**Kick-off: radio-controlled tracked load platform, 250 kg**

Landscapers, nurseries and hire yards move pallets over lawns and rough ground where a forklift sinks and a barrow is slow. They want a battery machine that carries the pallet while the operator walks beside it. They repair it themselves, with hand tools.

- Payload is 250 kg, including its Euro pallet of 1200 x 800 mm, with its centre of mass up to 500 mm above the deck. The load is strapped at the ends, with up to 2 kN a strap at 45 degrees.
- It passes a 1 m gate, is at most 1.5 m long, and has its deck no higher than 500 mm. Unladen mass is at most 350 kg, for customers' trailers.
- Laden, it climbs, descends and parks on 30%, and crosses 20%. A day may start with a laden descent on a full battery.
- Mean ground pressure is at most 20 kPa laden; ground clearance is at least 60 mm.
- Speed is 3.5 to 6 km/h. It turns on the spot, on dry concrete too.
- The supply is 48 V, to suit dealers' chargers, with 3 kW of drive power. One charge gives three hours of laden driving on the level.
- It works outdoors in rain, dust and darkness, to IP55.
- It stops when the radio link is lost or a stop button is pressed, and can't drive while charging. No single electrical fault may defeat a stop.
- A dead machine can be towed on the level. Fuses can be reached with the load on board. Wearing parts of the running gear can be changed in the customer's yard.

We plan 30 a year. This is a middle-priced product: cost matters, but less than a machine stranded on site.

We are a small machinery builder with our own machining, welding and assembly. Foundries, plastics and rubber moulders, sheet-metal shops, electronics assemblers, coaters and component dealers are all within reach.

The designer's answer:

**What 570 kg asks of two tracks**

I budget 280 kg for the machine but size the drives for 320, so 570 kg laden, or 5.6 kN. The pallet sets the deck at 1210 x 810 mm, which leaves 5 mm all round. I keep the tracks within that width.

A stock rubber track, 180 wide with 37 pitches of 72, gives 900 mm between axles. 5,592 N / (2 x 900 x 180) is 17 kPa. A 150 mm track would give 21 and miss the target.

A 12-tooth sprocket has a pitch radius of 137.5 mm. With rolling resistance taken as a tenth of the weight, each side needs:

- on the level, 0.1 x 5,592 / 2 x 0.1375 = 38 N m;
- up 30%, (1,606 + 536) / 2 x 0.1375 = 147 N m;
- turning on dry concrete, with friction 0.9, 0.9 x 5,592 x 900 / (4 x 630) x 0.1375 + 38 = 285 N m.

The climb sets the continuous rating and the turn sets the peak.

**Fitting two drives between the tracks**

The 3 kW splits into two 1,500 W brushless motors of 4.8 N m at 3,000 rpm. Through 38:1 at 90% each gives 164 N m; I rate it at 160. The sprocket then turns at 79 rpm, and 864 mm a turn makes 4.1 km/h. The controllers hold the peak to 320 N m, under the 340 that the reducer bears for 10 s.

In-line drives on the sprocket axis would be simplest. Motor and brake are 260 mm long, so two take 520. Even if the machine filled the 1 m gate, the hull would be about 584 inside, leaving 32 mm for each reducer. Set off the sprocket axis, they would need chains. So the motors lie lengthwise, each on a bevel-helical reducer with a hollow shaft, in a hull 400 wide. The battery lies low in front, between two bulkheads, and the electrics sit on a plate above the motors.

The drive shaft is a plain 30 mm bar of 42CrMo4. Torsion at the peak, on the 26 mm left under the keyway, is 16 x 320,000 / (pi x 26³) = 93 MPa. The hub key bears 320 / 0.015 = 21 kN on 3 x 82 mm, or 87 MPa. An outboard bearing on the frame's wall shares the sprocket's side load with the reducer. It is self-aligning, and its M8 bolts pass 11 mm holes, so it settles on the reducer's axis before they are tightened. That lets me weld the frames without machining them afterwards. The shaft draws out through the wall and frees sprocket and bearing.

**Frames, rollers and tension**

Each track frame is a folded channel of 4 mm S355, welded to the hull. Bolting it on would make it replaceable, but would put holes through a wall that must keep water out. If one track carries everything, the weld couple is 5.6 kN x 115 / 139 = 4.6 kN. The two bulkheads tie the sides together.

I leave out suspension. Sprung rollers would ride better, but at walking pace they don't repay six arms and their pivots. Three fixed rollers a side, turned from C45, run on two sealed 6204 bearings each, behind greased lip seals. The axle's inner end lies in a slotted hanger, so with the band off a roller drops out after one bolt.

The idler runs in a welded fork that slides under the frame's top. A grease cylinder could push it, but brings a seal that can leak. An M16 screw does the job with a spanner, through a window behind the name plate. It moves the idler 30 mm forward, which takes up 60 mm of band, and lets it slide 44 back for levering the band on. In reverse at full torque the band pulls the idler with 2 x 320 / 0.1375 = 4.7 kN. Eight M10 clamp bolts at only 10 kN each, with friction 0.15, hold 12 kN; the screw backs them up.

**A deck that is also a lid**

The deck is a folded tub, 95 mm deep, with three ribs and eight posts under a 3 mm aluminium top. Its underside slopes up by 15 degrees over the tracks. Ten M10 bolts hold it to closed bosses in the hull's lips, and a foam gasket runs inside them. Corner ears guide the pallet. Straps hook to four lugs of 8 mm S355, whose bending stress at 2 kN is about 210 MPa, against 355 at yield.

At 30 a year, laser cutting and a press brake need no special tooling, so hull, deck and frames are sheet with plain bends. Castings would need patterns for no gain. Hubs, axles, rollers and bearing housings are turned from bar. Sprockets are cut from 450 HB wear plate, with bores finished by milling. Weldments are powder-coated.

**Stopping, descending, being towed**

Each motor has a spring-applied 5 N m brake. Leaving out the help of friction in gears and track, that is 5 x 38 = 190 N m at the sprocket, against 1,606 / 2 x 0.1375 = 110 for parking on 30%. A two-channel safety relay feeds two contactors in series, with one brake on each channel. Stop buttons, radio receiver, isolator and charge socket all act on it.

A full battery refuses the energy of a descent, which I estimate at 480 W a side. Each controller therefore diverts it to a 500 W resistor on the hull's floor. On hard ground, at half the rolling resistance, it is 480 x 1,338 / 1,070 = 600 W, so the resistors must be rated higher.

For towing, a knob on the rear wall screws a rod forward by 8 mm against both brakes' levers.

The battery's cables run above the electrics plate, and the motors' phases go down beside it. The deck's two leads pass glands and unplug through a rear hatch, so the deck lifts off untethered. The hatch cover carries a filter fan, and the air leaves by hooded vents in the deck's floor.

**Assembly and service**

Hull and frames are welded and coated first. Drives are lowered in, then come the release rod, idlers, shafts, rollers and bands. Battery and wired electrics plate follow, then the deck, and last the hatch cover. Fuses lie behind that cover's six screws. Battery and drives are the price of a closed hull: to reach them, those six, 35 top screws and ten deck bolts come out.

**Check against the brief**

- Payload and pallet: met by size; a loaded deck is still to be tested. The lugs meet 2 kN a strap by calculation; the 3 mm end plates behind them are to be tested.
- Gate, length, deck: met, at 844 mm of 1,000 over the ears, 1,348 of 1,500 over light guards and aerial, and 450 of 500 high.
- Mass: the pieces add up to nearer 314 kg than my budget of 280. That is under 350, but an estimate until one is weighed.
- Slopes: the climb takes 147 of the rated 160 N m, too close on an assumed rolling resistance to count as met. Above a rolling resistance of about 0.13 it would exceed the rating, so how long the motors bear that has to be worked out, and soft ground is to be tested. Parking is met. With the machine's own centre taken at 300 mm, the laden centre is 585 mm up. It shifts 117 mm on 20% across, against 315 to the track's middle, and 176 on 30%, against 450 to the axle. Both are met at rest, with the load centred on the deck. On a full battery the descent awaits the stronger resistors. The descent is to be tested, with an emergency stop on it. On ground that grips, brakes of 8 N m would start to tip it: at 8 x 38 = 304 N m a side they pull 2 x 304 / 0.1375 = 4.4 kN, which shifts the centre by 585 x 4.4 / 5.36 = 480 mm, past the 450. So the brakes have 5 N m, and the controllers are set to keep the two sides' net torque to 380 N m and to drop it as the brakes close: with friction's help either then pulls 3.6 kN, which makes 393 mm, and 190 N m a side still parks it.
- Ground pressure 17 kPa, under 20, and clearance 70 mm, over 60: met.
- Speed 4.1 km/h, within 3.5 to 6: met. Turning on concrete takes 285 of the 320 N m, for seconds at a time; that rests on the assumed friction, so it is to be tested. Steering on the full slope may need about 305 of the 320 at a friction of 0.6, so that is to be tested. At 0.9 it takes 147 + 237 = 384, so steep dry concrete needs stronger drives, or wider curves that are still to be calculated.
- 48 V and 3 kW: met; dealers must be asked whether their chargers suit LiFePO4. Endurance: 4.8 kWh, four-fifths used at about 1 kW, gives nearly four hours; to be tested.
- IP55: to be tested, with the fan and vents as the likely weak points. At rated power I expect the drive bay to run about 25 K above the outside air. A long descent on a full battery heats it further, with 2 x 480 = 960 W from the resistors, or 1,200 on hard ground; the longest descent that the electronics bear is yet to be found.
- Work lights, side lamps and markers: fitted.
- Stops and the charging interlock: provided on two channels; an analysis must show that no single fault defeats a stop, and fault tests are to follow.
- Towing: missed. The release is for level ground only, since it frees both brakes. On a slope its screw would hold them open while the machine rolls away. A sprung lever that frees them only while held, on a cable that reaches a walker's hand, must replace the knob before the model is released; towing then takes a second person. The model doesn't have that lever yet. Its ratio, its pivot and spring on the rear wall and the cable's run have to be worked out, so that one hand can hold the rod 8 mm forward against up to 2 x 60 = 120 N from the brakes' levers. Towing is then to be tested.
- Fuses under load: met for the fuse block and the converter's fuse, 80 to 90 mm inside the rear hatch; the control board's own 8 A fuse is still to be placed within reach of it. Wearing parts: sprockets, shafts, rollers and bands come off with hand tools. A bent track frame does not, because it is welded on. That stays open: the buyer must agree to it, or the frame must bolt to closed bosses.
- Cost: not costed; quotes and shop hours must be totalled before release.

design.py (build123d, millimetres) builds the pieces and their assembly, and ends with product, the parts list, where each made piece names the folder of its shop programs. Its other words: bodies: what moves as one, the first standing still; joins: how the copies of a body hold; joints: a tree, each at 0 in the pose drawn; couples: gears, screws, belts and cables; followers: pushed along until they touch; rolls: how it runs on the floor; cables: drawn only; order: each copy with the way it comes from, and how far; show: about six seconds of the product at work; along: threaded on before the wire is fixed; pushed: stays until it is moved on; bends: pressed aside as the other moves; carries: the load of its use; yearly: how many are made in a year; spec: the ratings, loads, sizes and flows of such a product; drives: what moves each axis; tools: tool points with their payload. Part 1 of 4:

FILE: design.py
"""Radio-controlled tracked load platform for 250 kg. The front is -x, the left side -y, the floor z = 0."""

import math

from build123d import *


SHEET = 3  # folded steel is bent at an inside radius of one thickness
CLEAR = {3: 3.4, 4: 4.5, 5: 5.5, 6: 6.6, 8: 9, 10: 11, 12: 13.5}  # clearance holes, ISO 273 medium
COARSE = {3: 0.5, 4: 0.7, 5: 0.8, 6: 1, 8: 1.25, 10: 1.5, 12: 1.75, 16: 2}
CLINCH_HOLE = 8.7  # for an M6 clinch nut
LEAD_IN = 0.8  # chamfer on every seat, bore and shaft end
SLIP = 0.02  # comes off a shaft that slides into its bore
PRESS = 0.02  # comes off the seat of a bearing whose outer ring turns, N7

# Rubber track 180 x 72 x 37
AXLE_Z, END_X, TRACK_Y = 165, 450, 315  # sprocket at +END_X, idler at -END_X
TRACK_W, PITCH, LINKS, TEETH = 180, 72, 37, 12
PITCH_R = PITCH * TEETH / (2 * math.pi)
RUN_R = 119  # idler rim and sprocket root
SQUEEZE = 0.5  # the wheels sink so far into the rubber
FIRST_CORE = 9  # steel core nearest the top of the idler
BAND_SECTION = [(60, RUN_R - SQUEEZE), (TRACK_W / 2, 125), (TRACK_W / 2, 140), (60, 142)]  # across, and radius
TREAD_SECTION = [(TRACK_W / 2, RUN_R), (TRACK_W / 2, 150), (66, AXLE_Z)]  # the lugs fall away toward the edges
LUG_SECTIONS = [
    (130, [(-24, 15), (24, 15), (26, 40), (54, 74), (54, 89), (16, 89), (-24, 44)]),
    (AXLE_Z + 1, [(-14, 19), (14, 19), (14, 42), (38, 74), (38, 84), (24, 84), (-14, 40)]),
]
HORN_SECTIONS = [(121, 34, 16, 22), (95, 12, 8, 21)]  # radius, length, width, distance from the middle
LUG_FLUTES, EDGE_GROOVES, FLUTE_W = (29, 37), 3, 2  # along the end of each lug, and to a pitch across each edge of the band

# Hull; heights are taken from its underside
HULL_L, HULL_W, HULL_H, HULL_Z = 1150, 400, 278, 70
UNDERCUT, HULL_LIP = 72, 45
HULL_INSIDE = HULL_W - 2 * SHEET
AXLE_UP = AXLE_Z - HULL_Z
DOUBLER_D, DOUBLER_T, SPIGOT_D = 164, 6, 80
REDUCER_SCREWS = [(x, z) for x in (-25, 25) for z in (-60, 60)]
BULKHEAD_X, FRONT_BULKHEAD_X, BULKHEAD_H = 63, -497, 185
MITRE_GAP = 0.3  # root gap of the welds that close the hull's top corners
RAIL_XS, RAIL_W, RAIL_H = (-410, -60), 40, 25
SHELF_XS, SHELF_UP, SHELF_Y, SHELF_L = (120, 470), 185, 141, 40
DECK_BOLTS = [(x, y) for x in (-520, -395, 40, 395, 520) for y in (-179, 179)]  # beside the deck's ribs and ends
BOSS_HEAD, BOSS_D, BOSS_L, BOSS_TAP, DECK_HOLE = 20, 16, 30, 25, 13  # closed M10 bosses in the hull's lips, and the deck's holes over them
GASKET_T, GASKET_GAP = 6, 4  # the bosses' heads limit its squeeze to a third
MARKER_Y, MARKER_UP, MARKER_SCREW, MARKER_T, MARKER_SIZE = 172, 175, 30, 8, (87, 28)
LAMP_HOLE, PAD_STOP = 8, 7  # a lamp's cable hole; the stub round each screw, which limits a pad's squeeze
PAD_T, PAD_GAP = 1.25, 1  # rubber pad under each fitting of the hull, free and squeezed
PANEL = {"gauge": (-124, 230), "isolator": (124, 230), "charge": (-124, 152)}  # y and height in the rear wall
PANEL_HOLE = {"gauge": 52.5, "stop": 22.3, "isolator": 51, "charge": 31, "vent": 63.5}
PANEL_SQUARE, PANEL_T, PANEL_TAP = {"isolator": 50, "charge": 34}, 12, 10  # four M4 each, from inside into blind inserts
PANEL_FLANGE = {"gauge": 60, "stop": 29.5, "isolator": 64, "charge": 48, "vent": 74}
PANEL_DEPTH, ISOLATOR_STUD, STOP_TRAVEL, STOP_BLOCK = 40, 15, 5, (38, 47)
HATCH_UP, HATCH_SIZE, COVER_SIZE = 191, (124, 126), (180, 152)  # in the rear wall, behind the fuses and the deck's plugs
COVER_SCREWS = [(y, z) for y in (-80, 80) for z in (-60, 0, 60)]
COVER_NUT, COVER_GASKET_T, COVER_GAP = (9, 13, 21), 3, 2  # closed M6 rivet nut: hole, head, length; the heads limit the gasket's squeeze
FAN_SIZE, FAN_T, FAN_BORE, FAN_HUB, FAN_SCREWS, LOUVRE = 120, 38, 116, 54, 105, (140, 130, 20)
ROD_D, ROD_HOLE, ROD_NUT, RELEASE = 8, 12, (10.6, 14, 6.5), 8  # brake release: rod, its grommet's hole, M8 weld nut's pilot hole, flats and height, travel

# Track frame; y is taken from the track's middle, heights from the axles
FRAME_L, FRAME_T, FRAME_OUT, FRAME_TOP, FRAME_LOW = 1006, 4, 90, 51, -88
FRAME_IN = TRACK_Y - HULL_W / 2
NOSE_CLIP, TAIL_CLIP = (82, 82), (56, 40)
INNER_WALL_END = 380
IDLER_GAP, SPROCKET_GAP, GAP_END = 50, 64, 290
WEB_XS, WEB_LOW = (100, 280), -32
PLATE_X, PLATE_Z, PLATE_L, PLATE_H, PLATE_T = -74, -7.5, 284, 90, 2
PLATE_BOLTS = [(x, z) for x in (-130, 0, 130) for z in (-35.5, 35.5)]
WINDOW_X, WINDOW_SIZE = -131, (90, 82)  # behind the name plate: a spanner swings 34 degrees on the tension screw and its lock nut
BEARING_BOLTS = [(x, z) for x in (-25, 25) for z in (-25, 25)]
BEARING_HOLE = 11  # the bearing finds the reducer's axis within 1.5 before its M8 bolts are tightened

# Tensioner
CLAMP_XS, CLAMP_Y = (-470, -350, -230, -110), 45
CLAMP_L, CLAMP_W, CLAMP_T = 413, 136, 4
FORWARD, BACK = 30, 44  # the idler's travel: forward takes up 60 of the track's stretch and wear, back lets it be levered on
ARM_T, ARM_H, ARM_NOSE, ARM_TAIL, ARM_EYE, ARM_BLIND = 20, 30, 40, 380, 22, 24
ARM_STEP, ARM_TAIL_H = (235, 255), 20  # the tail is lower, to clear the spanner
FORK_INSIDE = 2 * CLAMP_Y - ARM_T
HEAD_T, HEAD_H = 12, 64
TENSION_X, TENSION_Z, TENSION_WEB_T, TENSION_LEAD, TENSION_L = -190, -8, 12, 2, 110
TENSION_BOSS_D, TENSION_COLLAR, TENSION_BOSS_L = 26, 32, 20
TENSION_TIP = TENSION_X - BACK - 4
TENSION_OUT = TENSION_X + TENSION_BOSS_L - TENSION_TIP + 10  # backed off so far, the screw has left its lock nut

# Wheels; z runs outward along each axle from the track's middle
DISC_T, TIP_R = 20, 140
SPROCKET_PHASE = 90 - math.degrees((FIRST_CORE + PITCH / 2 - 2 * END_X) % PITCH / PITCH_R)
SPROCKET_BORE, SPROCKET_PCD, SPROCKET_WINDOWS, WINDOW_R, WINDOW_PHASE = 66, 90, 5, 60, 96
IDLER_BORE, IDLER_PCD, SPOKES, SPOKE_W, IDLER_RIM, IDLER_PHASE = 62, 78, 6, 13, 20, 95
HUB_FLANGE_T, HUB_SCREWS = 12, 6
IDLER_HUB_L, IDLER_FLANGE_D = 68, 96
WHEEL_SEAL_W, WHEEL_SEAL_ROOM = 7, 8  # a lip seal stands outside each bearing of idlers and rollers
SPACER_D, SPACER_BORE, SPACER_EDGE, RING_L = 32, 25.2, 0.3, (FORK_INSIDE - IDLER_HUB_L) / 2 + WHEEL_SEAL_ROOM
HUB_LOW, HUB_HIGH, HUB_NOSE_D, SPROCKET_FLANGE_D = -32, 58, 50, 112
ROLLER_XS, ROLLER_D, ROLLER_W, ROLLER_IN, ROLLER_EDGE = (-250, 0, 250), 86, 25, 32, 2
ROLLER_WAIST, ROLLER_ROOT, ROLLER_HOLE, ROLLER_WEB, ROLLER_BOSS = 28, 3, 21, 5, (58, 4)  # the guide horns pass 5 under the waist
ROLLER_Z = ROLLER_D / 2 - RUN_R
HANGER_W, HANGER_H, HANGER_T, HANGER_SLOT, AXLE_ROOM = 50, 44, 12, 20.6, 1.5  # the roller axle's inner seat, and the room past its end
IDLER_AXLE_END, END_WASHER = CLAMP_Y + ARM_T / 2 - 0.5, (35, 13, 5)  # the axle ends short, so that its bolts clamp the bearings
BEARINGS = {"6204": (20, 47, 14), "6205": (25, 52, 15), "K006": (30, 55, 13)}
ROLLER_SEAT_D, IDLER_SEAT_D, BLOCK_SEAT_D = BEARINGS["6204"][1] - PRESS, BEARINGS["6205"][1] - PRESS, BEARINGS["K006"][1]
AXLE_CLIP = (1.2, 19, 1.3, 4, 2.6)  # DIN 471 for 20: thickness, groove, its width, lug, back
IDLER_CLIP = (2, 55, 2.15, 6.7, 4.7)  # DIN 472 for 52, likewise
SHAFT_D, SHAFT_TIP, COLLAR_D, COLLAR_L = 30, 89, 45, 16  # set collars DIN 705
BLOCK_D, BLOCK_T, BLOCK_THROAT = 88, 10, 53  # block and cap each hold half of the outer ring's sphere
INSERT_NECK, INSERT_SCREW, INSERT_SCREW_ANGLES = 18, 14, (-60, 60)  # the inner ring's neck and its set screws, from the sphere's centre
WALL_IN = FRAME_OUT - FRAME_T
OUTER_BEARING = WALL_IN - BLOCK_T

# Drive: 110 mm motor, bevel-helical reducer with a hollow shaft
RATIO, MOTOR_Y, MOTOR_FACE, MOTOR_L = 38, 120, 110, 210
MOTOR_SQUARE, MOTOR_PILOT, MOTOR_PCD, MOTOR_SHAFT = 110, 95, 130, 19
REDUCER_Y = HULL_INSIDE / 2 - DOUBLER_T
HOLLOW_L, HOLLOW_D, HOLLOW_DEPTH = 140, 45, 125  # a retaining ring at that depth keeps the key in
HOLLOW_END = HULL_W / 2 - REDUCER_Y
SHAFT_END = 1 - FRAME_IN - HOLLOW_DEPTH
KEYS = {"hub": (8, 7, 90, 4, 3.3), "reducer": (8, 7, 125, 4, 3.3), "motor": (6, 6, 32, 3.5, 2.8), "brake": (6, 6, 20, 3.5, 2.8)}  # DIN 6885: width, height, length, depth in shaft and hub
HUB_KEY_AT, REDUCER_KEY_AT, MOTOR_KEY_AT, BRAKE_KEY_AT = (HUB_LOW + HUB_HIGH) / 2, -FRAME_IN - HOLLOW_DEPTH / 2, 22, 17
REDUCER_FLANGE, O_RING, SEAL = (160, 22, 19), (145, 3, 2.4), (62, 8)  # diameter, thickness, blind threads; bore, cord, groove; diameter, width
CAP_SEAT, CAP_L, CAP_WALL = (74, 8), 16, 3  # a rubber cap closes the hollow shaft inside the hull
MOTOR_FLANGE_T, ENCODER = 12, (70, -186, -162)  # the encoder's diameter and ends
BRAKE_D, BRAKE_L, BRAKE_PCD, BRAKE_LEADS = 103, 49.8, 90, 29
BRAKE_FLANGE, BRAKE_DISC, BRAKE_PLATE, BRAKE_LIFT = 7, 7, 6, 0.3
LEVER_PIVOT, LEVER_PIN, LEVER_T, LEVER_TIP, YOKE_D = 42, 8, 4, 5.5, 115  # the hand-release lever ends LEVER_TIP from the hull's middle
MOTOR_BOX_UP, MOTOR_BOX_W = 70, 60  # cable entries of the terminal box

# Deck; heights are taken from its underside
DECK_L, DECK_W, DECK_FLOOR_W, DECK_H, DECK_SLOPE, DECK_LIP = 1210, 810, 490, 95, 15, 40
DECK_Z = HULL_Z + HULL_H + GASKET_GAP
RIM_LOW = (DECK_W - DECK_FLOOR_W) / 2 * math.tan(math.radians(DECK_SLOPE))
TOP_T = 3
SLOT_L, SLOT_H, SLOT_PITCH, SLOTS, RIM_UP = 84, 26, 230, 5, 68.5
SIDE_LAMP_X, SIDE_LAMP_SCREW, SIDE_LAMP_T = 343, 51, 6
SCREW_X, SCREW_Y, SCREW_ROW = DECK_L / 2 - DECK_LIP / 2, DECK_W / 2 - DECK_LIP / 2, (-258, 0, 258)
RIB_XS, RIB_T, RIB_REACH, RIB_CABLE = (-355, 0, 355), 2, 20, (200, 63)
RIM_SCREWS = [(sx * x, sy * SCREW_Y) for x in (118, RIB_XS[-1], SCREW_X) for sx in (-1, 1) for sy in (-1, 1)]
POST_REACH = 20  # from a post's screw to its web
POSTS = [(x, y) for x in (-255, 255, 410, 505) for y in (-145, 145)]
TOP_SCREWS = RIM_SCREWS + [(x, y) for x in (-SCREW_X, SCREW_X, *RIB_XS) for y in SCREW_ROW] + POSTS
DRAINS = [(x, y) for x in (-490, -190, 190, 490) for y in (-220, 220)]
CORNER_T, CORNER_LEG, CORNER_LOW, CORNER_SCREW = 5, 45, 47, 28
EAR_W, EAR_H, EAR_LEAN, EAR_EYE = 40, 68, 10, 26
LUG_Y, LUG_W, LUG_T, LUG_LOW, LUG_EYE, LUG_EYE_UP, LUG_LEAN, LUG_BOLTS = 305, 50, 8, 32, 14, 64, 4, (45, 70)
LIGHT_Y, LIGHT_X, LIGHT_UP = 170, 24, 58
LIGHT_W, LIGHT_H, LIGHT_D, LIGHT_AXIS, LIGHT_BAY, LENS, LENS_DEEP, LIGHT_STUD = 136, 35, 36, 20.5, 32, (48, 28), 12, 20
GUARD_L, GUARD_REACH, GUARD_T, GUARD_UPS, GUARD_BAR, GUARD_TONGUE = 190, 64, 4, (33, 78), 14, 60
AERIAL_X, AERIAL_Y, AERIAL_UP, AERIAL_D, AERIAL_CABLE_UP = 43, -83, 88, 62, 48
GLANDS, GLAND_THREAD = {"deck lamps": (70, -100), "radio": (70, 100)}, 10
STOP_Y, STOP_UP = 235, 68  # a stop button near each end of the rear rim
VENTS, VENT_THREAD = [(195, -80), (195, 80)], 12  # the cooling air leaves under the deck's top, and through the slots in its rim
DISTRIBUTOR_AT, RECEIVER_AT = (135, 0), (290, 0)
DECK_STUDS = [(DISTRIBUTOR_AT[0] + x, 0) for x in (-70, 70)] + [(RECEIVER_AT[0], y) for y in (-55, 55)]
DISTRIBUTOR_XS, DISTRIBUTOR_Y, DISTRIBUTOR_IN, DISTRIBUTOR_H, RECEIVER_L, RECEIVER_H = (-40, -10, 20), 12, (45, 0), 25, 90, 60
DISTRIBUTOR_PORTS = [(x, s * DISTRIBUTOR_Y) for x in DISTRIBUTOR_XS for s in (-1, 1)]
REMOTE_AT, REMOTE_TURN, REMOTE_UP = (-103, -190), -22, 52

# Battery and electrics
BATTERY_X, BATTERY_L, BATTERY_W, BATTERY_H, BATTERY_POLE = -230, 520, 250, 215, (230, 73)
TRAY_T, STRAP_W, STRAP_BOLT_Y, RIVET_RIM = 2, 40, 142, 1.5
CUSHION_Y, CUSHION_T, CUSHION_GAP = 100, 6, 4  # foam between strap and battery, free and squeezed
STRAP_LEG, STRAP_END, STRAP_H = BATTERY_W / 2 + 1.5, STRAP_BOLT_Y + 12, TRAY_T + BATTERY_H + CUSHION_GAP - RIVET_RIM
TRAY_Z = HULL_Z + SHEET + RAIL_H
BASE_X, BASE_L, BASE_W, BASE_T, BASE_HOLE = 290, 440, 300, 6, 8.5
BASE_TOP = HULL_Z + SHELF_UP + BASE_T
DEVICES = {  # places on the electrics plate, and their M4 feet
    "controller": ([(225, -90), (225, 90)], [(x, y) for x in (-79, 79) for y in (-45, 45)]),
    "contactor": ([(425, 50), (365, 50)], [(0, -31), (0, 31)]),
    "fuse": ([(483, 8)], [(-19, 0), (19, 0)]),
    "blade": ([(497, -66)], [(0, -22), (0, 22)]),
    "minus": ([(105, 50)], [(-19, 0), (19, 0)]),
    "converter": ([(375, 119)], [(-46, 0), (46, 0)]),
    "relay": ([(105, -80)], [(0, -41), (0, 41)]),
    "resistor": ([(205, 8)], [(-20, -13), (20, 13)]),
}
FOOT_T, STUD_UP = 5, 8  # feet of the devices; a cable lug lies STUD_UP above its terminal's base
CONTROLLER_H, CONTROLLER_STUDS, CONTROLLER_PLUG = 45, {"U": -60, "V": -38, "W": -16, "B-": 12, "B+": 36}, 62
CONTACTOR_H, CONTACTOR_STUD, COIL_PLUG, BLOCK_H, BLOCK_STUD = 52, 14, -15, 20, 28
LINK_W, LINK_T, LINK_HOLE = 20, 3, 8.5  # copper bar between the contactors
DUMPS, DUMP_SIZE, DUMP_FOOT = [(240, -32), (240, 32)], (305, 60, 30), 160  # braking resistors on the hull's floor
FLOOR_STUDS = [(x + a, y) for x, y in DUMPS for a in (-DUMP_FOOT, DUMP_FOOT)]
CONVERTER_H, RELAY_H, PORT, BLADE_PORT = 32, 50, 22, 9  # their plugs stand PORT from the middle
BOARD_AT, BOARD_L, BOARD_W, BOARD_T, BOARD_CORNER, STANDOFF = (405, -83), 140, 100, 1.6, 3, 10
BOARD_HOLES = [(x, y) for x in (-65, 0, 65) for y in (-45, 45)]
SOCKETS = {  # Micro-Fit headers on the control board: place and poles; only the four bus headers, which are wired alike, share a size
    "brakes": ((-52, 35), 6), "contactors": ((-25, 35), 8), "safety": ((0, 35), 12), "deck lamps": ((27, 35), 3), "radio": ((50, 35), 10),
    "hull lamps": ((-47, -35), 14), "supply": ((-18, -35), 2),
    "left controller": ((6, -35), 4), "right controller": ((22, -35), 4), "battery": ((38, -35), 4), "gauge": ((54, -35), 4),
}
POLES = sorted({poles for _, poles in SOCKETS.values()})
SOCKET_H, PLUG_H = 9.9, 17.6
CLIP_XS, CLIP_Z, CLIP_OFF = (-450, -230, -20, 190), 331, 6  # clips for the front markers' cables on the hull's walls

UP = (Align.CENTER, Align.CENTER, Align.MIN)
DOWN = (Align.CENTER, Align.CENTER, Align.MAX)
SIDES = (-1, 1)


# ---------------------------------------------------------------- helpers


def folded(points, t, r=None):
    """Section of a folded sheet: one face runs through the points, and the metal lies to their left."""
    r = r or t
    face = [Vector(p) for p in points]
    ways = [(b - a).normalized() for a, b in zip(face, face[1:])]
    left = [Vector(-w.Y, w.X) for w in ways]
    back = [p + (a + b) * t / (1 + a.dot(b)) for p, a, b in zip(face, left[:1] + left, left + left[-1:])]
    with BuildSketch() as section:
        Polygon(*face, *reversed(back), align=None)
        for k in range(1, len(face) - 1):
            outer, inner = (face[k], back[k]) if ways[k - 1].cross(ways[k]).Z > 0 else (back[k], face[k])
            fillet(section.vertices().sort_by_distance(inner)[0], r)
            fillet(section.vertices().sort_by_distance(outer)[0], r + t)
    return section.sketch


def outline(points, radius=0):
    """A polygon; its corners are rounded by radius, or by a third number of their own."""
    area = sum(a[0] * b[1] - a[1] * b[0] for a, b in zip(points, [*points[1:], points[0]]))
    with BuildSketch() as shape:
        Polygon(*[p[:2] for p in (points if area > 0 else points[::-1])], align=None)
        for p in points:
            if r := (p[2] if len(p) > 2 else radius):
                fillet(shape.vertices().sort_by_distance((p[0], p[1], 0))[0], r)
    return shape.sketch


def both_sides(half):
    """The points of an outline from those of its right half."""
    return [*half, *[(-p[0], *p[1:]) for p in reversed(half)]]


def circles(places, d):
    with BuildSketch() as holes:
        with Locations(*places):
            Circle(d / 2)
    return holes.sketch


def polar(d, count, first=0):
    return [(d / 2 * math.cos(a), d / 2 * math.sin(a)) for a in (math.radians(first + 360 * k / count) for k in range(count))]


def square(side, at=(0, 0)):
    return [(at[0] + a * side / 2, at[1] + b * side / 2) for a in SIDES for b in SIDES]


def turned(profile):
    """Half section for a revolve about z, from (diameter, z) points."""
    return Plane.XZ * outline([(d / 2, z) for d, z in profile])


def groove(d, clip, face, way):
    """Profile points, z rising, of a circlip groove in diameter d: the clip bears on the part at face and lies to that way of it."""
    low, high = sorted((face, face + way * clip[2]))
    return [(d, low), (clip[1], low), (clip[1], high), (d, high)]


# ---------------------------------------------------------------- hull

HULL_OUTLINE = [(HULL_L / 2 - UNDERCUT, 0), (HULL_L / 2, UNDERCUT), (HULL_L / 2, HULL_H)]
BEND = 2 * SHEET  # outside radius
PANEL_SCREWS = [p for name, side in PANEL_SQUARE.items() for p in square(side, PANEL[name])]


def mitre(corner, outward, along):
    """What is cut from one end of a lip and its bend, so that its inner face meets the next lip's all the way round.

    corner is where the axes of the two bends cross; outward is the normal of the lip's wall, along points to the lip's end.
    """
    run = HULL_LIP - BEND + 1
    stations = [(corner, angle, SHEET * math.cos(math.radians(angle)) - (MITRE_GAP if angle else 0)) for angle in (0, 45, 90)]
    stations.append((corner - outward * run, 90, -run - MITRE_GAP))
    sections = []
    for centre, angle, end in stations:
        radial = outward * math.cos(math.radians(angle)) + Vector(0, 0, math.sin(math.radians(angle)))
        sections.append(Face(Wire.make_polygon([centre + radial * r + along * a for r, a in ((2, end), (8, end), (8, 20), (2, 20))])))
    with BuildPart() as cutter:
        loft(sections, ruled=True)
    return cutter.part


def make_hull_shell():
    """Front wall, floor and rear wall in one strip, with a lip at each end. The mitres are seal-welded and ground flush."""
    path = [*HULL_OUTLINE, (HULL_L / 2 - HULL_LIP, HULL_H)]
    with BuildPart() as shell:
        extrude(Plane.XZ * folded([(-a, b) for a, b in reversed(path)] + path, SHEET), amount=HULL_INSIDE / 2, both=True)
        for sx in SIDES:
            for sy in SIDES:
                add(mitre(Vector(sx * (HULL_L / 2 - BEND), sy * (HULL_W / 2 - BEND), HULL_H - BEND), Vector(sx, 0), Vector(0, sy)), mode=Mode.SUBTRACT)
            with BuildSketch(Plane.YZ.offset(sx * HULL_L / 2)):
                with Locations((-MARKER_Y, MARKER_UP), (MARKER_Y, MARKER_UP)):
                    Circle(LAMP_HOLE / 2)  # the marker lamp's cable
                    with Locations((0, -MARKER_SCREW), (0, MARKER_SCREW)):
                        Circle(CLEAR[3] / 2)
            extrude(amount=-sx * SHEET, mode=Mode.SUBTRACT)
        with BuildSketch(Plane.YZ.offset(HULL_L / 2)):  # rear controls, brake release and hatch
            for name, at in PANEL.items():
                add(circles([at], PANEL_HOLE[name]))
            add([circles(PANEL_SCREWS, CLEAR[4]), circles([(0, AXLE_UP)], ROD_HOLE)])
            with Locations((0, HATCH_UP)):
                RectangleRounded(*HATCH_SIZE, 5)
                add(circles(COVER_SCREWS, COVER_NUT[0]))
        extrude(amount=-SHEET, mode=Mode.SUBTRACT)
        extrude(circles(FLOOR_STUDS, 5), amount=SHEET, mode=Mode.SUBTRACT)
    return shell.part


def make_hull_side_left():
    with BuildPart() as side:
        extrude(Plane.YZ * folded([(HULL_LIP, HULL_H), (0, HULL_H), (0, 0)], SHEET), amount=HULL_L / 2, both=True)
        shape = both_sides([(*HULL_OUTLINE[0], BEND), (*HULL_OUTLINE[1], BEND), HULL_OUTLINE[2]])
        extrude(Plane.XZ * outline(shape), amount=HULL_LIP, both=True, mode=Mode.INTERSECT)
        for sx in SIDES:
            add(mitre(Vector(sx * (HULL_L / 2 - BEND), BEND, HULL_H - BEND), Vector(0, -1), Vector(sx, 0)), mode=Mode.SUBTRACT)
        with BuildSketch(Plane.XZ):
            with Locations((END_X, AXLE_UP)):
                Circle(SPIGOT_D / 2 + 0.5)
                add(circles(REDUCER_SCREWS, CLEAR[10]))
        extrude(amount=-SHEET, mode=Mode.SUBTRACT)
        extrude(Plane.XY.offset(HULL_H) * circles([(a, HULL_W / 2 + b) for a, b in DECK_BOLTS if b < 0], BOSS_D + 0.5), amount=-SHEET, mode=Mode.SUBTRACT)
    return side.part


def make_hull_side_right():
    return mirror(make_hull_side_left(), Plane.XZ)


BOSS_PROFILE = [(BOSS_D - 2 * LEAD_IN, GASKET_GAP - BOSS_L), (BOSS_D, GASKET_GAP - BOSS_L + LEAD_IN), (BOSS_D, 0), (BOSS_HEAD, 0), (BOSS_HEAD, GASKET_GAP - 0.3), (BOSS_HEAD - 0.6, GASKET_GAP)]


def make_deck_boss():  # carries the deck; seal-welded round its head, and closed below
    floor = GASKET_GAP - BOSS_TAP + 1
    with BuildPart() as boss:
        revolve(turned([(0, GASKET_GAP - BOSS_L), *BOSS_PROFILE, (10, GASKET_GAP), (10, floor), (0, floor)]), Axis.Z)
    return boss.part


def make_drive_doubler():  # seal-welded round its rim
    with BuildPart() as doubler:
        with BuildSketch():
            Circle(DOUBLER_D / 2)
            Circle(SPIGOT_D / 2 + 0.25, mode=Mode.SUBTRACT)
            add(circles(REDUCER_SCREWS, CLEAR[10]), mode=Mode.SUBTRACT)
        extrude(amount=DOUBLER_T)
    return doubler.part


def make_hull_bulkhead():  # one at each end of the battery; they tie the track frames together
    top = BULKHEAD_H - SHEET
    with BuildPart() as bulkhead:
        extrude(Plane.XZ * folded([(0, 0), (0, top), (-25, top)], SHEET), amount=HULL_INSIDE / 2, both=True)
        with BuildSketch(Plane.YZ):
            with GridLocations(HULL_INSIDE, 0, 2, 1):
                Rectangle(14, 14, rotation=45)  # room for the floor's weld
            add(circles([(s * MOTOR_Y, AXLE_UP - SHEET) for s in SIDES], 80))
            add(circles([(0, AXLE_UP - SHEET)], ROD_NUT[0]))
            add(circles([(s * MARKER_Y, MARKER_UP - MARKER_SCREW - SHEET) for s in SIDES], 20))  # for a screwdriver
        extrude(amount=-SHEET, mode=Mode.SUBTRACT)
    return bulkhead.part


def make_floor_rail():
    with BuildPart() as rail:
        extrude(Plane.XZ * folded([(RAIL_W / 2, 0), (RAIL_W / 2, RAIL_H), (-RAIL_W / 2, RAIL_H), (-RAIL_W / 2, 0)], SHEET), amount=HULL_INSIDE / 2 - 6, both=True)
        extrude(Plane.XY.offset(RAIL_H) * circles([(0, -STRAP_BOLT_Y), (0, STRAP_BOLT_Y)], 11), amount=-SHEET, mode=Mode.SUBTRACT)  # M8 rivet nuts
    return rail.part


def make_shelf_bracket():
    reach = HULL_INSIDE / 2 - SHELF_Y
    with BuildPart() as bracket:
        extrude(Plane.YZ * folded([(0, 30), (0, -SHEET), (reach + 12, -SHEET)], SHEET), amount=SHELF_L / 2, both=True)
        extrude(circles([(0, reach)], CLINCH_HOLE), amount=-SHEET, mode=Mode.SUBTRACT)
    return bracket.part


def make_hull_gasket():  # closed-cell EPDM
    with BuildPart() as gasket:
        with BuildSketch():
            RectangleRounded(HULL_L - 2 * BEND, HULL_W - 2 * BEND, 8)
            RectangleRounded(HULL_L - 2 * HULL_LIP, HULL_W - 2 * HULL_LIP, 5, mode=Mode.SUBTRACT)
            with Locations(*[(x, y + math.copysign(BOSS_HEAD, y)) for x, y in DECK_BOLTS]):
                SlotCenterToCenter(2 * BOSS_HEAD, BOSS_HEAD + 7, rotation=90, mode=Mode.SUBTRACT)  # the bosses stand outside the seal
        extrude(amount=GASKET_T)
    return gasket.part


def make_service_cover():  # carries the fan; the spokes back its filter mat
    with BuildPart() as cover:
        with BuildSketch():
            RectangleRounded(*COVER_SIZE, 8)
            Circle(FAN_BORE / 2, mode=Mode.SUBTRACT)
            Circle(FAN_HUB / 2)
            with PolarLocations(0, 3, angular_range=180):
                Rectangle(FAN_SIZE, 5)
            add([circles(COVER_SCREWS, CLEAR[6]), circles(square(FAN_SCREWS), CLEAR[4])], mode=Mode.SUBTRACT)
        extrude(amount=SHEET)
    return cover.part


def make_cover_gasket():  # closed-cell EPDM
    with BuildPart() as gasket:
        with BuildSketch():
            RectangleRounded(*COVER_SIZE, 8)
            RectangleRounded(*HATCH_SIZE, 5, mode=Mode.SUBTRACT)
            with Locations(*[(y + math.copysign(COVER_NUT[1], y), z) for y, z in COVER_SCREWS]):
                SlotCenterToCenter(2 * COVER_NUT[1], COVER_NUT[1] + 1, mode=Mode.SUBTRACT)  # the nuts stand outside the seal
        extrude(amount=COVER_GASKET_T)
    return gasket.part


LEVER_FACE = END_X - MOTOR_FACE - MOTOR_L - LEVER_PIVOT + LEVER_T / 2  # x at which the rod's flange nut bears on both levers
ROD_STOP, KNOB_NUT = BULKHEAD_X - SHEET - ROD_NUT[2], HULL_L / 2 + 2 + RELEASE  # x of the stop nut's face, and of the knob's lock nut
ROD_FRONT, ROD_REAR = ROD_STOP - 11, KNOB_NUT + 16
ROD_THREADS = (LEVER_FACE + 18 - ROD_FRONT, 20)  # length of the M8 at each end


def make_release_rod():
    """Screwed in by its knob, it pushes the levers of both brakes."""
    with BuildPart() as bar:
        add(solid_of(rod(ROD_D, 0, ROD_REAR - ROD_FRONT)))
    return bar.part


# ---------------------------------------------------------------- track frame and tensioner


def make_track_frame_left():
    """A channel, open below, that is stitch-welded to the hull's side along its top bend, and seam-welded at the level of the floor."""
    end = FRAME_L / 2
    side = [(-end, FRAME_TOP), (-end, FRAME_LOW + NOSE_CLIP[1], 5), (NOSE_CLIP[0] - end, FRAME_LOW, 5), (end - TAIL_CLIP[0], FRAME_LOW, 5), (end, FRAME_LOW + TAIL_CLIP[1], 5), (end, FRAME_TOP)]
    with BuildPart() as frame:
        extrude(Plane.YZ * folded([(FRAME_IN, FRAME_LOW), (FRAME_IN, FRAME_TOP), (-FRAME_OUT, FRAME_TOP), (-FRAME_OUT, FRAME_LOW)], FRAME_T), amount=end, both=True)
        extrude(Plane.XZ * outline(side), amount=FRAME_IN, both=True, mode=Mode.INTERSECT)
        with Locations((INNER_WALL_END, FRAME_IN - 2 * FRAME_T - 2, 0)):  # open toward the reducer
            Box(end, 20, 200, align=(Align.MIN, Align.MIN, Align.CENTER), mode=Mode.SUBTRACT)
        with BuildSketch(Plane.XY.offset(FRAME_TOP)):
            for sx, gap in ((-1, IDLER_GAP), (1, SPROCKET_GAP)):
                with Locations((sx * end, 0)):
                    RectangleRounded(2 * (end - GAP_END), gap, 10)
            with Locations(*[(x + (BACK - FORWARD) / 2, s * CLAMP_Y) for x in CLAMP_XS for s in SIDES]):
                SlotCenterToCenter(FORWARD + BACK - 1, CLEAR[10])  # their ends stop the fork
            with Locations(*[(-end, s * CLAMP_Y) for s in SIDES]):
                Rectangle(2 * CLEAR[10], CLEAR[10])  # the front pair runs out of the nose
        extrude(amount=-FRAME_T, mode=Mode.SUBTRACT)
        with BuildSketch(Plane.XZ.offset(FRAME_OUT)):
            add(circles([(x, ROLLER_Z) for x in ROLLER_XS], CLEAR[10]))
            with Locations((END_X, 0)):
                Circle(SHAFT_D / 2 + 2)
                add(circles(BEARING_BOLTS, BEARING_HOLE))
            with Locations((PLATE_X, PLATE_Z)):
                add(circles(PLATE_BOLTS, CLINCH_HOLE))
            with Locations((WINDOW_X, PLATE_Z)):
                RectangleRounded(*WINDOW_SIZE, 10)
        extrude(amount=-FRAME_T, mode=Mode.SUBTRACT)
    return frame.part


def make_track_frame_right():
    return mirror(make_track_frame_left(), Plane.XZ)


def web_outline():
    top, cut = FRAME_TOP - FRAME_T, 8
    return outline([(-WALL_IN, WEB_LOW), (FRAME_IN - FRAME_T, WEB_LOW), (FRAME_IN - FRAME_T, top - cut), (FRAME_IN - FRAME_T - cut, top), (cut - WALL_IN, top), (-WALL_IN, top - cut)])


def make_frame_web():
    with BuildPart() as web:
        extrude(web_outline(), amount=FRAME_T)
    return web.part


def make_tension_web():
    with BuildPart() as web:
        with BuildSketch():
            add(web_outline())
            inner = FRAME_IN - FRAME_T  # a leg carries its load down the inner wall, to the hull's floor
            add(outline([(inner - 50, WEB_LOW), (inner - 10, FRAME_LOW + 6), (inner, FRAME_LOW + 6), (inner, WEB_LOW)]))
            with Locations(*[(s * CLAMP_Y, FRAME_TOP - FRAME_T) for s in SIDES]):
                RectangleRounded(ARM_T + 8, 2 * ARM_H + 6, 4, mode=Mode.SUBTRACT)  # the fork's arms slide through
            add(circles([(0, TENSION_Z)], TENSION_BOSS_D + 0.5), mode=Mode.SUBTRACT)
        extrude(amount=TENSION_WEB_T)
    return web.part


TENSION_BOSS_PROFILE = [
    (TENSION_BOSS_D - 2 * LEAD_IN, 0), (TENSION_BOSS_D, LEAD_IN), (TENSION_BOSS_D, TENSION_WEB_T), (TENSION_COLLAR, TENSION_WEB_T),
    (TENSION_COLLAR, TENSION_BOSS_L - LEAD_IN), (TENSION_COLLAR - 2 * LEAD_IN, TENSION_BOSS_L),
]


def make_tension_boss():  # welded into its web
    with BuildPart() as boss:
        revolve(turned([(16, 0), *TENSION_BOSS_PROFILE, (16, TENSION_BOSS_L)]), Axis.Z)
    return boss.part


def make_roller_hanger():
    """The axle lies in the top of its slot, so a roller drops out when its one outer bolt is undone"""
    low, half = FRAME_LOW - ROLLER_Z, HANGER_SLOT / 2
    crown = (BEARINGS["6204"][0] - SLIP) / 2 - half
    with BuildPart() as hanger:
        with BuildSketch():
            add(outline(both_sides([(HANGER_W / 2, low, 2), (HANGER_W / 2, low + HANGER_H, 10)])))
            add([outline(both_sides([(half + 3, low - 1), (half, low + 2), (half, crown)])), circles([(0, crown)], HANGER_SLOT)], mode=Mode.SUBTRACT)
        extrude(amount=HANGER_T)
    return hanger.part


def make_name_plate():
    with BuildPart() as plate:
        with BuildSketch():
            RectangleRounded(PLATE_L, PLATE_H, 8)
            add(circles(PLATE_BOLTS, CLEAR[6]), mode=Mode.SUBTRACT)
        extrude(amount=PLATE_T)
    return plate.part


def make_clamp_plate():
    """Its origin is over the idler's axle."""
    nose = END_X - FRAME_L / 2
    with BuildPart() as plate:
        with BuildSketch():
            with Locations((nose + CLAMP_L / 2, 0)):
                RectangleRounded(CLAMP_L, CLAMP_W, 6)
            RectangleRounded(2 * RUN_R, DISC_T + 16, 8, mode=Mode.SUBTRACT)
            add(circles([(x + END_X, s * CLAMP_Y) for x in CLAMP_XS for s in SIDES], CLEAR[10]), mode=Mode.SUBTRACT)
        extrude(amount=CLAMP_T)
    return plate.part


def make_fork_arm():
    top = FRAME_TOP - FRAME_T
    low = top - ARM_H
    with BuildPart() as arm:
        shape = [(-ARM_NOSE, top, 2), (-ARM_NOSE, low, 2), (-ARM_EYE, low, 4), (-ARM_EYE, -ARM_EYE, 16), (ARM_EYE, -ARM_EYE, 16), (3 * ARM_EYE, low, 20)]
        shape += [(ARM_STEP[0], low, 10), (ARM_STEP[1], top - ARM_TAIL_H, 10), (ARM_TAIL, top - ARM_TAIL_H), (ARM_TAIL, top)]
        extrude(outline(shape), amount=ARM_T / 2, both=True)
        Cylinder(BEARINGS["6205"][0] / 2, ARM_T, mode=Mode.SUBTRACT)
        extrude(Plane.XZ.offset(-top) * circles([(x + END_X, 0) for x in CLAMP_XS[1:]], 10), amount=ARM_H, mode=Mode.SUBTRACT)
        with Locations(Location((CLAMP_XS[0] + END_X, top, 0), (-90, 0, 0))):
            Cylinder(5, ARM_BLIND, align=DOWN, mode=Mode.SUBTRACT)
    return arm.part


def make_fork_head():  # between the arms; the tension screw bears on it
    with BuildPart() as head:
        extrude(outline(both_sides([(FORK_INSIDE / 2, -HEAD_H, 12), (FORK_INSIDE / 2, 0)])), amount=HEAD_T)
    return head.part


# ---------------------------------------------------------------- wheels and axles


def make_sprocket():
    with BuildPart() as sprocket:
        with BuildSketch():
            Circle(RUN_R)
            with PolarLocations(0, TEETH):
                add(outline([(RUN_R - 4, -18), (TIP_R, -8, 4), (TIP_R, 8, 4), (RUN_R - 4, 18)]))
            with PolarLocations(0, SPROCKET_WINDOWS, start_angle=WINDOW_PHASE):
                add(outline([(WINDOW_R, -36, 6), (109, 0, 14), (WINDOW_R, 36, 6)]), mode=Mode.SUBTRACT)
            Circle(SPROCKET_BORE / 2, mode=Mode.SUBTRACT)
            add(circles(polar(SPROCKET_PCD, HUB_SCREWS), CLEAR[10]), mode=Mode.SUBTRACT)
        extrude(amount=DISC_T / 2, both=True)
        chamfer(sprocket.edges().filter_by(GeomType.CIRCLE).filter_by(lambda e: abs(e.radius - SPROCKET_BORE / 2) < 0.01).sort_by(Axis.Z)[0], LEAD_IN)
    return sprocket.part


def make_idler_disc():
    with BuildPart() as disc:
        with BuildSketch(mode=Mode.PRIVATE) as windows:
            Circle(RUN_R - IDLER_RIM)
            Circle(IDLER_FLANGE_D / 2 + 2, mode=Mode.SUBTRACT)
            with PolarLocations(0, SPOKES):
                Rectangle(RUN_R, SPOKE_W, align=(Align.MIN, Align.CENTER), mode=Mode.SUBTRACT)
            fillet(windows.vertices().filter_by(lambda v: Vector(v).length > RUN_R - IDLER_RIM - 1), 22)
            fillet(windows.vertices().filter_by(lambda v: Vector(v).length < IDLER_FLANGE_D / 2 + 3), 10)
        with BuildSketch():
            Circle(RUN_R)
            add(windows.sketch, mode=Mode.SUBTRACT)
            Circle(IDLER_BORE / 2, mode=Mode.SUBTRACT)
            add(circles(polar(IDLER_PCD, HUB_SCREWS), CLEAR[8]), mode=Mode.SUBTRACT)
        extrude(amount=DISC_T / 2, both=True)
        chamfer(disc.edges().filter_by(GeomType.CIRCLE).filter_by(lambda e: abs(e.radius - IDLER_BORE / 2) < 0.01).sort_by(Axis.Z)[0], LEAD_IN)
    return disc.part


C = LEAD_IN
FLANGE_FACE, FLANGE_BACK = -DISC_T / 2, -DISC_T / 2 - HUB_FLANGE_T
IDLER_SEAT = IDLER_HUB_L / 2 - WHEEL_SEAL_ROOM - BEARINGS["6205"][2]  # inner face of each bearing
IDLER_GROOVES = [groove(IDLER_SEAT_D, IDLER_CLIP, s * (IDLER_SEAT - IDLER_CLIP[0]), s) for s in SIDES]  # sized to the flank that bears the clip


def hub_outside(low, high, pilot, flange, nose=0):
    """Outside of a hub, z rising: a flange behind the disc, the pilot that centres it, and ends that may be thinner."""
    d, pilot_end = pilot - 0.05, DISC_T / 2 + 2
    step = [(d, pilot_end - C), (d - 2 * C, pilot_end), (nose, pilot_end)] if nose else []
    end = nose or d
    rim = [(flange - 2 * C, FLANGE_BACK), (flange, FLANGE_BACK + C), (flange, FLANGE_FACE - C), (flange - 2 * C, FLANGE_FACE)]
    return [(end - 2 * C, low), (end, low + C), (end, FLANGE_BACK), *rim, (d, FLANGE_FACE), *step, (end, high - C), (end - 2 * C, high)]


IDLER_HUB_OUTSIDE = hub_outside(-IDLER_HUB_L / 2, IDLER_HUB_L / 2, IDLER_BORE, IDLER_FLANGE_D)
SPROCKET_HUB_OUTSIDE = hub_outside(HUB_LOW, HUB_HIGH, SPROCKET_BORE, SPROCKET_FLANGE_D, HUB_NOSE_D)


def bore(d, low, high, *grooves):
    """A through bore with a lead-in at each end, z rising."""
    return [(d + 2 * C, low), (d, low + C), *[p for g in grooves for p in g], (d, high - C), (d + 2 * C, high)]


def rod(d, low, high, *grooves):
    return [(d - 2 * C, low), (d, low + C), *[p for g in grooves for p in g], (d, high - C), (d - 2 * C, high)]


def make_idler_hub():
    inside = bore(IDLER_SEAT_D, -IDLER_HUB_L / 2, IDLER_HUB_L / 2, *IDLER_GROOVES)
    with BuildPart() as hub:
        revolve(turned(IDLER_HUB_OUTSIDE + inside[::-1]), Axis.Z)
        extrude(Plane.XY.offset(FLANGE_BACK) * circles(polar(IDLER_PCD, HUB_SCREWS), 8), amount=HUB_FLANGE_T, mode=Mode.SUBTRACT)
    return hub.part


def make_sprocket_hub():
    with BuildPart() as hub:
        revolve(turned(SPROCKET_HUB_OUTSIDE + bore(SHAFT_D, HUB_LOW, HUB_HIGH)[::-1]), Axis.Z)
        extrude(Plane.XY.offset(FLANGE_BACK) * circles(polar(SPROCKET_PCD, HUB_SCREWS), 10), amount=HUB_FLANGE_T, mode=Mode.SUBTRACT)
        add(keyed_bore(SHAFT_D, "hub", HUB_LOW, HUB_HIGH), mode=Mode.SUBTRACT)
    return hub.part


END_TAP = 26  # depth of the thread in an axle's end


def make_idler_axle():  # passes through both arms of the fork
    end = IDLER_AXLE_END
    tapped = [(12, end), (12, end - END_TAP), (0, end - END_TAP)]
    with BuildPart() as axle:
        revolve(turned([*[(d, -z) for d, z in tapped[::-1]], *rod(BEARINGS["6205"][0] - SLIP, -end, end), *tapped]), Axis.Z)
    return axle.part


def spacer(length):
    with BuildPart() as ring:
        Cylinder(SPACER_D / 2, length, align=UP)
        Cylinder(SPACER_BORE / 2, length, align=UP, mode=Mode.SUBTRACT)
        chamfer(ring.edges().filter_by(GeomType.CIRCLE), SPACER_EDGE)
    return ring.part


def make_idler_sleeve():  # between the inner rings
    return spacer(2 * IDLER_SEAT)


def make_idler_ring():  # between an inner ring and the fork; the seal's lip runs on it
    return spacer(RING_L)


ROLLER_SEAT = (ROLLER_IN + ROLLER_WEB, ROLLER_IN + ROLLER_WEB + BEARINGS["6204"][2])
ROLLER_GROOVES = [groove(BEARINGS["6204"][0] - SLIP, AXLE_CLIP, s * ROLLER_SEAT[1], s) for s in SIDES]
ROLLER_AXLE_END = FRAME_T - FRAME_IN + AXLE_ROOM


def make_roller_axle():
    shank = rod(BEARINGS["6204"][0] - SLIP, ROLLER_AXLE_END, WALL_IN, *ROLLER_GROOVES)
    with BuildPart() as axle:
        revolve(turned([(0, ROLLER_AXLE_END), *shank, (10, WALL_IN), (10, WALL_IN - END_TAP), (0, WALL_IN - END_TAP)]), Axis.Z)
    return axle.part


ROLLER_OUT = ROLLER_IN + ROLLER_W
ROLLER_END = ROLLER_OUT + ROLLER_BOSS[1]
ROLLER_FLANK = [(ROLLER_WAIST, ROLLER_IN - ROLLER_ROOT), (ROLLER_WAIST + 2 * ROLLER_ROOT, ROLLER_IN), (ROLLER_D - 2 * ROLLER_EDGE, ROLLER_IN), (ROLLER_D, ROLLER_IN + ROLLER_EDGE)]
ROLLER_OUTSIDE = [(ROLLER_D, ROLLER_OUT - ROLLER_EDGE), (ROLLER_D - 2 * ROLLER_EDGE, ROLLER_OUT), (ROLLER_BOSS[0], ROLLER_OUT), *rod(ROLLER_BOSS[0], 0, ROLLER_END)[2:]]
ROLLER_BORE = [(ROLLER_HOLE, ROLLER_SEAT[0] - 0.5), (41, ROLLER_SEAT[0] - 0.5), (41, ROLLER_SEAT[0]), (ROLLER_SEAT_D, ROLLER_SEAT[0]), *bore(ROLLER_SEAT_D, 0, ROLLER_END)[2:]]


def make_roller_wheel():
    """One spool on two bearings, with a tread each side of the guide horns."""
    half = ROLLER_FLANK + ROLLER_OUTSIDE + ROLLER_BORE[::-1]
    with BuildPart() as wheel:
        revolve(turned(half + [(d, -z) for d, z in half[::-1]]), Axis.Z)
    return wheel.part


def half_housing(hole):
    """Half of the seat in which the shaft's bearing aligns itself; the sphere's centre is at z = 0."""
    with BuildPart() as half:
        revolve(turned(rod(BLOCK_D, 0, BLOCK_T) + [(BLOCK_THROAT, BLOCK_T), (BLOCK_THROAT, 0)]), Axis.Z)
        Sphere(BLOCK_SEAT_D / 2, mode=Mode.SUBTRACT)
        extrude(circles(BEARING_BOLTS, hole), amount=BLOCK_T, mode=Mode.SUBTRACT)
    return half.part


def make_bearing_block():
    return half_housing(8)


def make_bearing_cap():
    return half_housing(CLEAR[8])


SHAFT_PROFILE = rod(SHAFT_D - SLIP, SHAFT_END, SHAFT_TIP)


def make_drive_shaft():
    """Plain, with one keyway that is open at the inner end: it draws out through the frame's wall, and frees sprocket and bearing."""
    width, height, _, depth, _ = KEYS["hub"]
    with BuildPart() as shaft:
        add(solid_of(SHAFT_PROFILE))
        with BuildSketch(Plane.YZ.offset(SHAFT_D / 2 - depth)):
            with Locations((0, SHAFT_END)):
                SlotOverall(2 * (HUB_HIGH - SHAFT_END), width, rotation=90)
        extrude(amount=height, mode=Mode.SUBTRACT)
    return shaft.part


# ---------------------------------------------------------------- deck

TUB_L = DECK_L - 2 * SHEET
TOP_UP = DECK_H + TOP_T
SIDE_LAMP_SCREWS = [(sx * SIDE_LAMP_X + a * SIDE_LAMP_SCREW, RIM_UP) for sx in SIDES for a in SIDES]


def make_deck_tub():
    path = [(DECK_FLOOR_W / 2, 0), (DECK_W / 2, RIM_LOW), (DECK_W / 2, DECK_H), (DECK_W / 2 - DECK_LIP, DECK_H)]
    with BuildPart() as tub:
        extrude(Plane.YZ * folded([(-a, b) for a, b in reversed(path)] + path, SHEET), amount=TUB_L / 2, both=True)
        for sy in SIDES:
            for sx in SIDES:  # room for the corner lugs' bend
                with Locations(Location((sx * TUB_L / 2, sy * (DECK_W / 2 - 20), RIM_LOW - 12), (sy * DECK_SLOPE, 0, 0))):
                    with Locations((0, sy * 30, 0)):
                        Box(4, 80, DECK_H, align=(Align.CENTER, Align.CENTER, Align.MIN), mode=Mode.SUBTRACT)
            with BuildSketch(Plane.XZ.offset(sy * DECK_W / 2)):
                with Locations((0, RIM_UP)):
                    with GridLocations(SLOT_PITCH, 0, SLOTS, 1):
                        SlotOverall(SLOT_L, SLOT_H)
                    with GridLocations(2 * SIDE_LAMP_X, 0, 2, 1):
                        Circle(LAMP_HOLE / 2)
                    with GridLocations(DECK_L - 2 * CORNER_SCREW, 0, 2, 1):
                        Circle(CLEAR[10] / 2)
                add(circles(SIDE_LAMP_SCREWS, CLEAR[4]))
            extrude(amount=-sy * SHEET, mode=Mode.SUBTRACT)
        with BuildSketch():
            add(circles(DECK_BOLTS, DECK_HOLE))
            add(circles(DRAINS, 8))
            add(circles(GLANDS.values(), 16.3))
            add(circles(DECK_STUDS, 5))
            add(circles(VENTS, PANEL_HOLE["vent"]))
        extrude(amount=SHEET, mode=Mode.SUBTRACT)
        extrude(Plane.XY.offset(DECK_H) * circles(RIM_SCREWS, CLINCH_HOLE), amount=-SHEET, mode=Mode.SUBTRACT)
    return tub.part

def deck_end(cable_holes, stop_holes=()):
    """End plate with its outer face at x = 0 and its lip toward +x."""
    half, lip = DECK_W / 2 - CORNER_T, DECK_W / 2 - DECK_LIP - 0.5
    shape = both_sides([(DECK_FLOOR_W / 2, 0), (half, RIM_LOW - CORNER_T * math.tan(math.radians(DECK_SLOPE))), (half, DECK_H)])
    with BuildPart() as end:
        extrude(Plane.XZ * folded([(DECK_LIP, DECK_H), (0, DECK_H), (0, 0)], SHEET), amount=half, both=True)
        extrude(Plane.YZ * outline(shape), amount=DECK_LIP, mode=Mode.INTERSECT)
        with Locations((0, -DECK_W / 2, DECK_H), (0, DECK_W / 2, DECK_H)):
            Box(3 * DECK_LIP, DECK_W - 2 * lip, 2 * BEND + 4, mode=Mode.SUBTRACT)  # the tub's lips run through
        with BuildSketch(Plane.YZ):
            add(circles([(s * (DECK_W / 2 - CORNER_SCREW), RIM_UP) for s in SIDES], CLEAR[10]))
            add(circles([(s * LUG_Y, z) for s in SIDES for z in LUG_BOLTS], CLEAR[8]))
            add(circles(cable_holes, 12))
            if stop_holes:
                add(circles(stop_holes, PANEL_HOLE["stop"]))
        extrude(amount=SHEET, mode=Mode.SUBTRACT)
        extrude(Plane.XY.offset(DECK_H) * circles([(DECK_LIP / 2, y) for y in SCREW_ROW], CLINCH_HOLE), amount=-SHEET, mode=Mode.SUBTRACT)
    return end.part


def make_deck_front():
    return deck_end([(s * LIGHT_Y, LIGHT_UP) for s in SIDES])


def make_deck_rear():
    return deck_end([(-AERIAL_Y, AERIAL_CABLE_UP)], [(s * STOP_Y, STOP_UP) for s in SIDES])


def make_deck_rib():
    """Its origin is under the middle screw of its lip"""
    rim, lip, lean = DECK_W / 2 - SHEET, DECK_W / 2 - DECK_LIP - 2, math.radians(DECK_SLOPE)
    floor = DECK_FLOOR_W / 2 - SHEET * math.tan(lean / 2)
    shape = both_sides([(floor, SHEET, 10), (rim, SHEET + (rim - floor) * math.tan(lean), 5), (rim, DECK_H - 9), (lip, DECK_H - 9), (lip, DECK_H)])
    with BuildPart() as rib:
        extrude(Plane.XZ * folded([(RIB_REACH, 0), (RIB_REACH, DECK_H), (-15, DECK_H)], RIB_T), amount=rim, both=True)
        extrude(Plane.YZ * outline(shape), amount=RIB_REACH, both=True, mode=Mode.INTERSECT)
        with BuildSketch(Plane.YZ.offset(RIB_REACH)):
            add(circles([(0, AERIAL_CABLE_UP), *[(s * RIB_CABLE[0], RIB_CABLE[1]) for s in SIDES]], 20))
            add(circles([(s * 110, DECK_H / 2) for s in SIDES], 50))
        extrude(amount=-RIB_T, mode=Mode.SUBTRACT)
        extrude(Plane.XY.offset(DECK_H) * circles([(0, y) for y in SCREW_ROW], CLINCH_HOLE), amount=-RIB_T, mode=Mode.SUBTRACT)
    return rib.part


def make_deck_post():
    height = DECK_H - SHEET
    with BuildPart() as post:
        extrude(Plane.YZ * folded([(14, height), (-POST_REACH, height), (-POST_REACH, 0), (5, 0)], RIB_T), amount=20, both=True)
        extrude(Plane.XY.offset(height) * circles([(0, 0)], CLINCH_HOLE), amount=-RIB_T, mode=Mode.SUBTRACT)
    return post.part


def make_deck_top():
    """Ribs and posts are screwed to a spare one while they are welded, so their nuts meet its holes."""
    with BuildPart() as top:
        with BuildSketch():
            RectangleRounded(DECK_L - 2, DECK_W - 4, 6)
            add(circles(TOP_SCREWS, 7), mode=Mode.SUBTRACT)
        extrude(amount=TOP_T)
    return top.part


def make_guard_top():
    """A hoop, welded on by its two feet."""
    half, inside, bar = GUARD_L / 2, GUARD_L / 2 - GUARD_BAR, GUARD_BAR - GUARD_REACH
    with BuildPart() as guard:
        extrude(outline([(-GUARD_REACH, -half, 6), (0, -half), (0, -inside), (bar, -inside, 4), (bar, inside, 4), (0, inside), (0, half), (-GUARD_REACH, half, 6)]), amount=GUARD_T)
    return guard.part


def make_guard_bottom():
    """The same hoop, with a tongue on which the light stands."""
    root, tip, half = GUARD_BAR - GUARD_REACH, GUARD_BAR - LIGHT_X, GUARD_TONGUE / 2
    with BuildPart() as guard:
        add(make_guard_top())
        extrude(outline([(root, -half), (tip, -half, 6), (tip, half, 6), (root, half)]), amount=GUARD_T)
        extrude(circles([(-LIGHT_X, 0)], CLEAR[5]), amount=GUARD_T, mode=Mode.SUBTRACT)
    return guard.part


def make_aerial_bracket():
    with BuildPart() as bracket:
        with BuildSketch():
            Circle(AERIAL_D / 2)
            Rectangle(AERIAL_X, AERIAL_D, align=(Align.MAX, Align.CENTER))
            Circle(8.25, mode=Mode.SUBTRACT)
        extrude(amount=-GUARD_T)
    return bracket.part


def make_corner_lug():
    """Wraps the deck's corner, which is its origin at the height of the top; two flared ears guide the pallet, and take 600 N each."""
    t, low, lean = CORNER_T, CORNER_LOW - TOP_UP, math.radians(EAR_LEAN)
    flare = folded([(t, -2), (t, 2), (t + EAR_H * math.sin(lean), 2 + EAR_H * math.cos(lean))], t)
    face = Plane((t, EAR_W / 2 - CORNER_LEG, 2), (0, 1, 0), (math.cos(lean), 0, -math.sin(lean)))
    with BuildPart() as ear:
        extrude(Plane.XZ.offset(CORNER_LEG) * flare, amount=-EAR_W)
        fillet(ear.edges().filter_by(Axis(face.origin, face.z_dir)).group_by(Axis.Z)[-1], 7)
        extrude(face * circles([(0, EAR_H - EAR_W / 2)], EAR_EYE), amount=-t, mode=Mode.SUBTRACT)
    with BuildPart() as lug:
        extrude(Plane.XY.offset(low) * folded([(t, -CORNER_LEG), (t, t), (-CORNER_LEG, t)], t), amount=-low - 2)
        fillet([e for e in lug.edges().group_by(Axis.Z)[0] if min(e.center().X, e.center().Y) < 0.1 - CORNER_LEG], 6)
        add([ear.part, ear.part.mirror(Plane((0, 0, 0), z_dir=(1, -1, 0)))])
        extrude(Plane.YZ * circles([(-CORNER_SCREW, RIM_UP - TOP_UP)], CLEAR[10]), amount=t, mode=Mode.SUBTRACT)
        extrude(Plane.XZ * circles([(-CORNER_SCREW, RIM_UP - TOP_UP)], CLEAR[10]), amount=-t, mode=Mode.SUBTRACT)
    return lug.part


def make_tall_lug():
    """Stands on the end plate's outer face, x = 0, and leans away from the deck above its top, z = 0. It takes a strap's 2 kN at 45 degrees."""
    lean, reach = math.radians(LUG_LEAN), LUG_EYE_UP + LUG_W / 2 - 3
    face = Plane((LUG_T, 0, 2), (0, 1, 0), (math.cos(lean), 0, -math.sin(lean)))
    with BuildPart() as lug:
        extrude(Plane.XZ * folded([(LUG_T, LUG_LOW - TOP_UP), (LUG_T, 2), (LUG_T + reach * math.sin(lean), 2 + reach * math.cos(lean))], LUG_T, 10), amount=LUG_W / 2, both=True)
        fillet(lug.edges().filter_by(Axis.X).group_by(Axis.Z)[0], 4)
        with BuildSketch(face):
            with Locations((0, reach - LUG_W / 2)):
                Rectangle(LUG_W + 2, LUG_W, align=(Align.CENTER, Align.MIN))
                Circle(LUG_W / 2, mode=Mode.SUBTRACT)
            add(circles([(0, LUG_EYE_UP)], LUG_EYE))
        extrude(amount=-LUG_T, mode=Mode.SUBTRACT)
        extrude(Plane.YZ * circles([(0, z - TOP_UP) for z in LUG_BOLTS], CLEAR[8]), amount=LUG_T, mode=Mode.SUBTRACT)
    return lug.part


# ---------------------------------------------------------------- battery mount, electrics plate and board


def make_battery_tray():
    end = BATTERY_L / 2 + 2 * TRAY_T + 0.5
    with BuildPart() as tray:
        extrude(Plane.XZ * folded([(-end, 25), (-end, 0), (end, 0), (end, 25)], TRAY_T), amount=BATTERY_W / 2, both=True)
        with BuildSketch():
            RectangleRounded(260, 170, 20)
        extrude(amount=TRAY_T, mode=Mode.SUBTRACT)
    return tray.part


def make_battery_strap():
    path = [(STRAP_LEG, STRAP_H), (STRAP_LEG, 0), (STRAP_END, 0)]
    with BuildPart() as strap:
        extrude(Plane.YZ * folded([(-y, z) for y, z in reversed(path)] + path, SHEET), amount=STRAP_W / 2, both=True)
        extrude(circles([(0, s * STRAP_BOLT_Y) for s in SIDES], CLEAR[8]), amount=SHEET, mode=Mode.SUBTRACT)
    return strap.part


DEVICE_SCREWS = [(x + a, y + b) for places, feet in DEVICES.values() for x, y in places for a, b in feet]
BOARD_SCREWS = [(BOARD_AT[0] + a, BOARD_AT[1] + b) for a, b in BOARD_HOLES]
BASE_SCREWS = [(x, s * SHELF_Y) for s in SIDES for x in SHELF_XS]


def make_electrics_plate():
    with BuildPart() as plate:
        with BuildSketch():
            RectangleRounded(BASE_L, BASE_W, 10)
            with Locations((-BASE_X, 0)):
                for places, d in ((DEVICE_SCREWS, 4), (BOARD_SCREWS, 3), (BASE_SCREWS, BASE_HOLE)):
                    add(circles(places, d), mode=Mode.SUBTRACT)
        extrude(amount=BASE_T)
    return plate.part


TERMINALS = [(x + s * CONTACTOR_STUD, y) for x, y in DEVICES["contactor"][0] for s in (1, -1)]  # in and out of contactor 1, then of contactor 2
LINK_STUDS = TERMINALS[1:3]
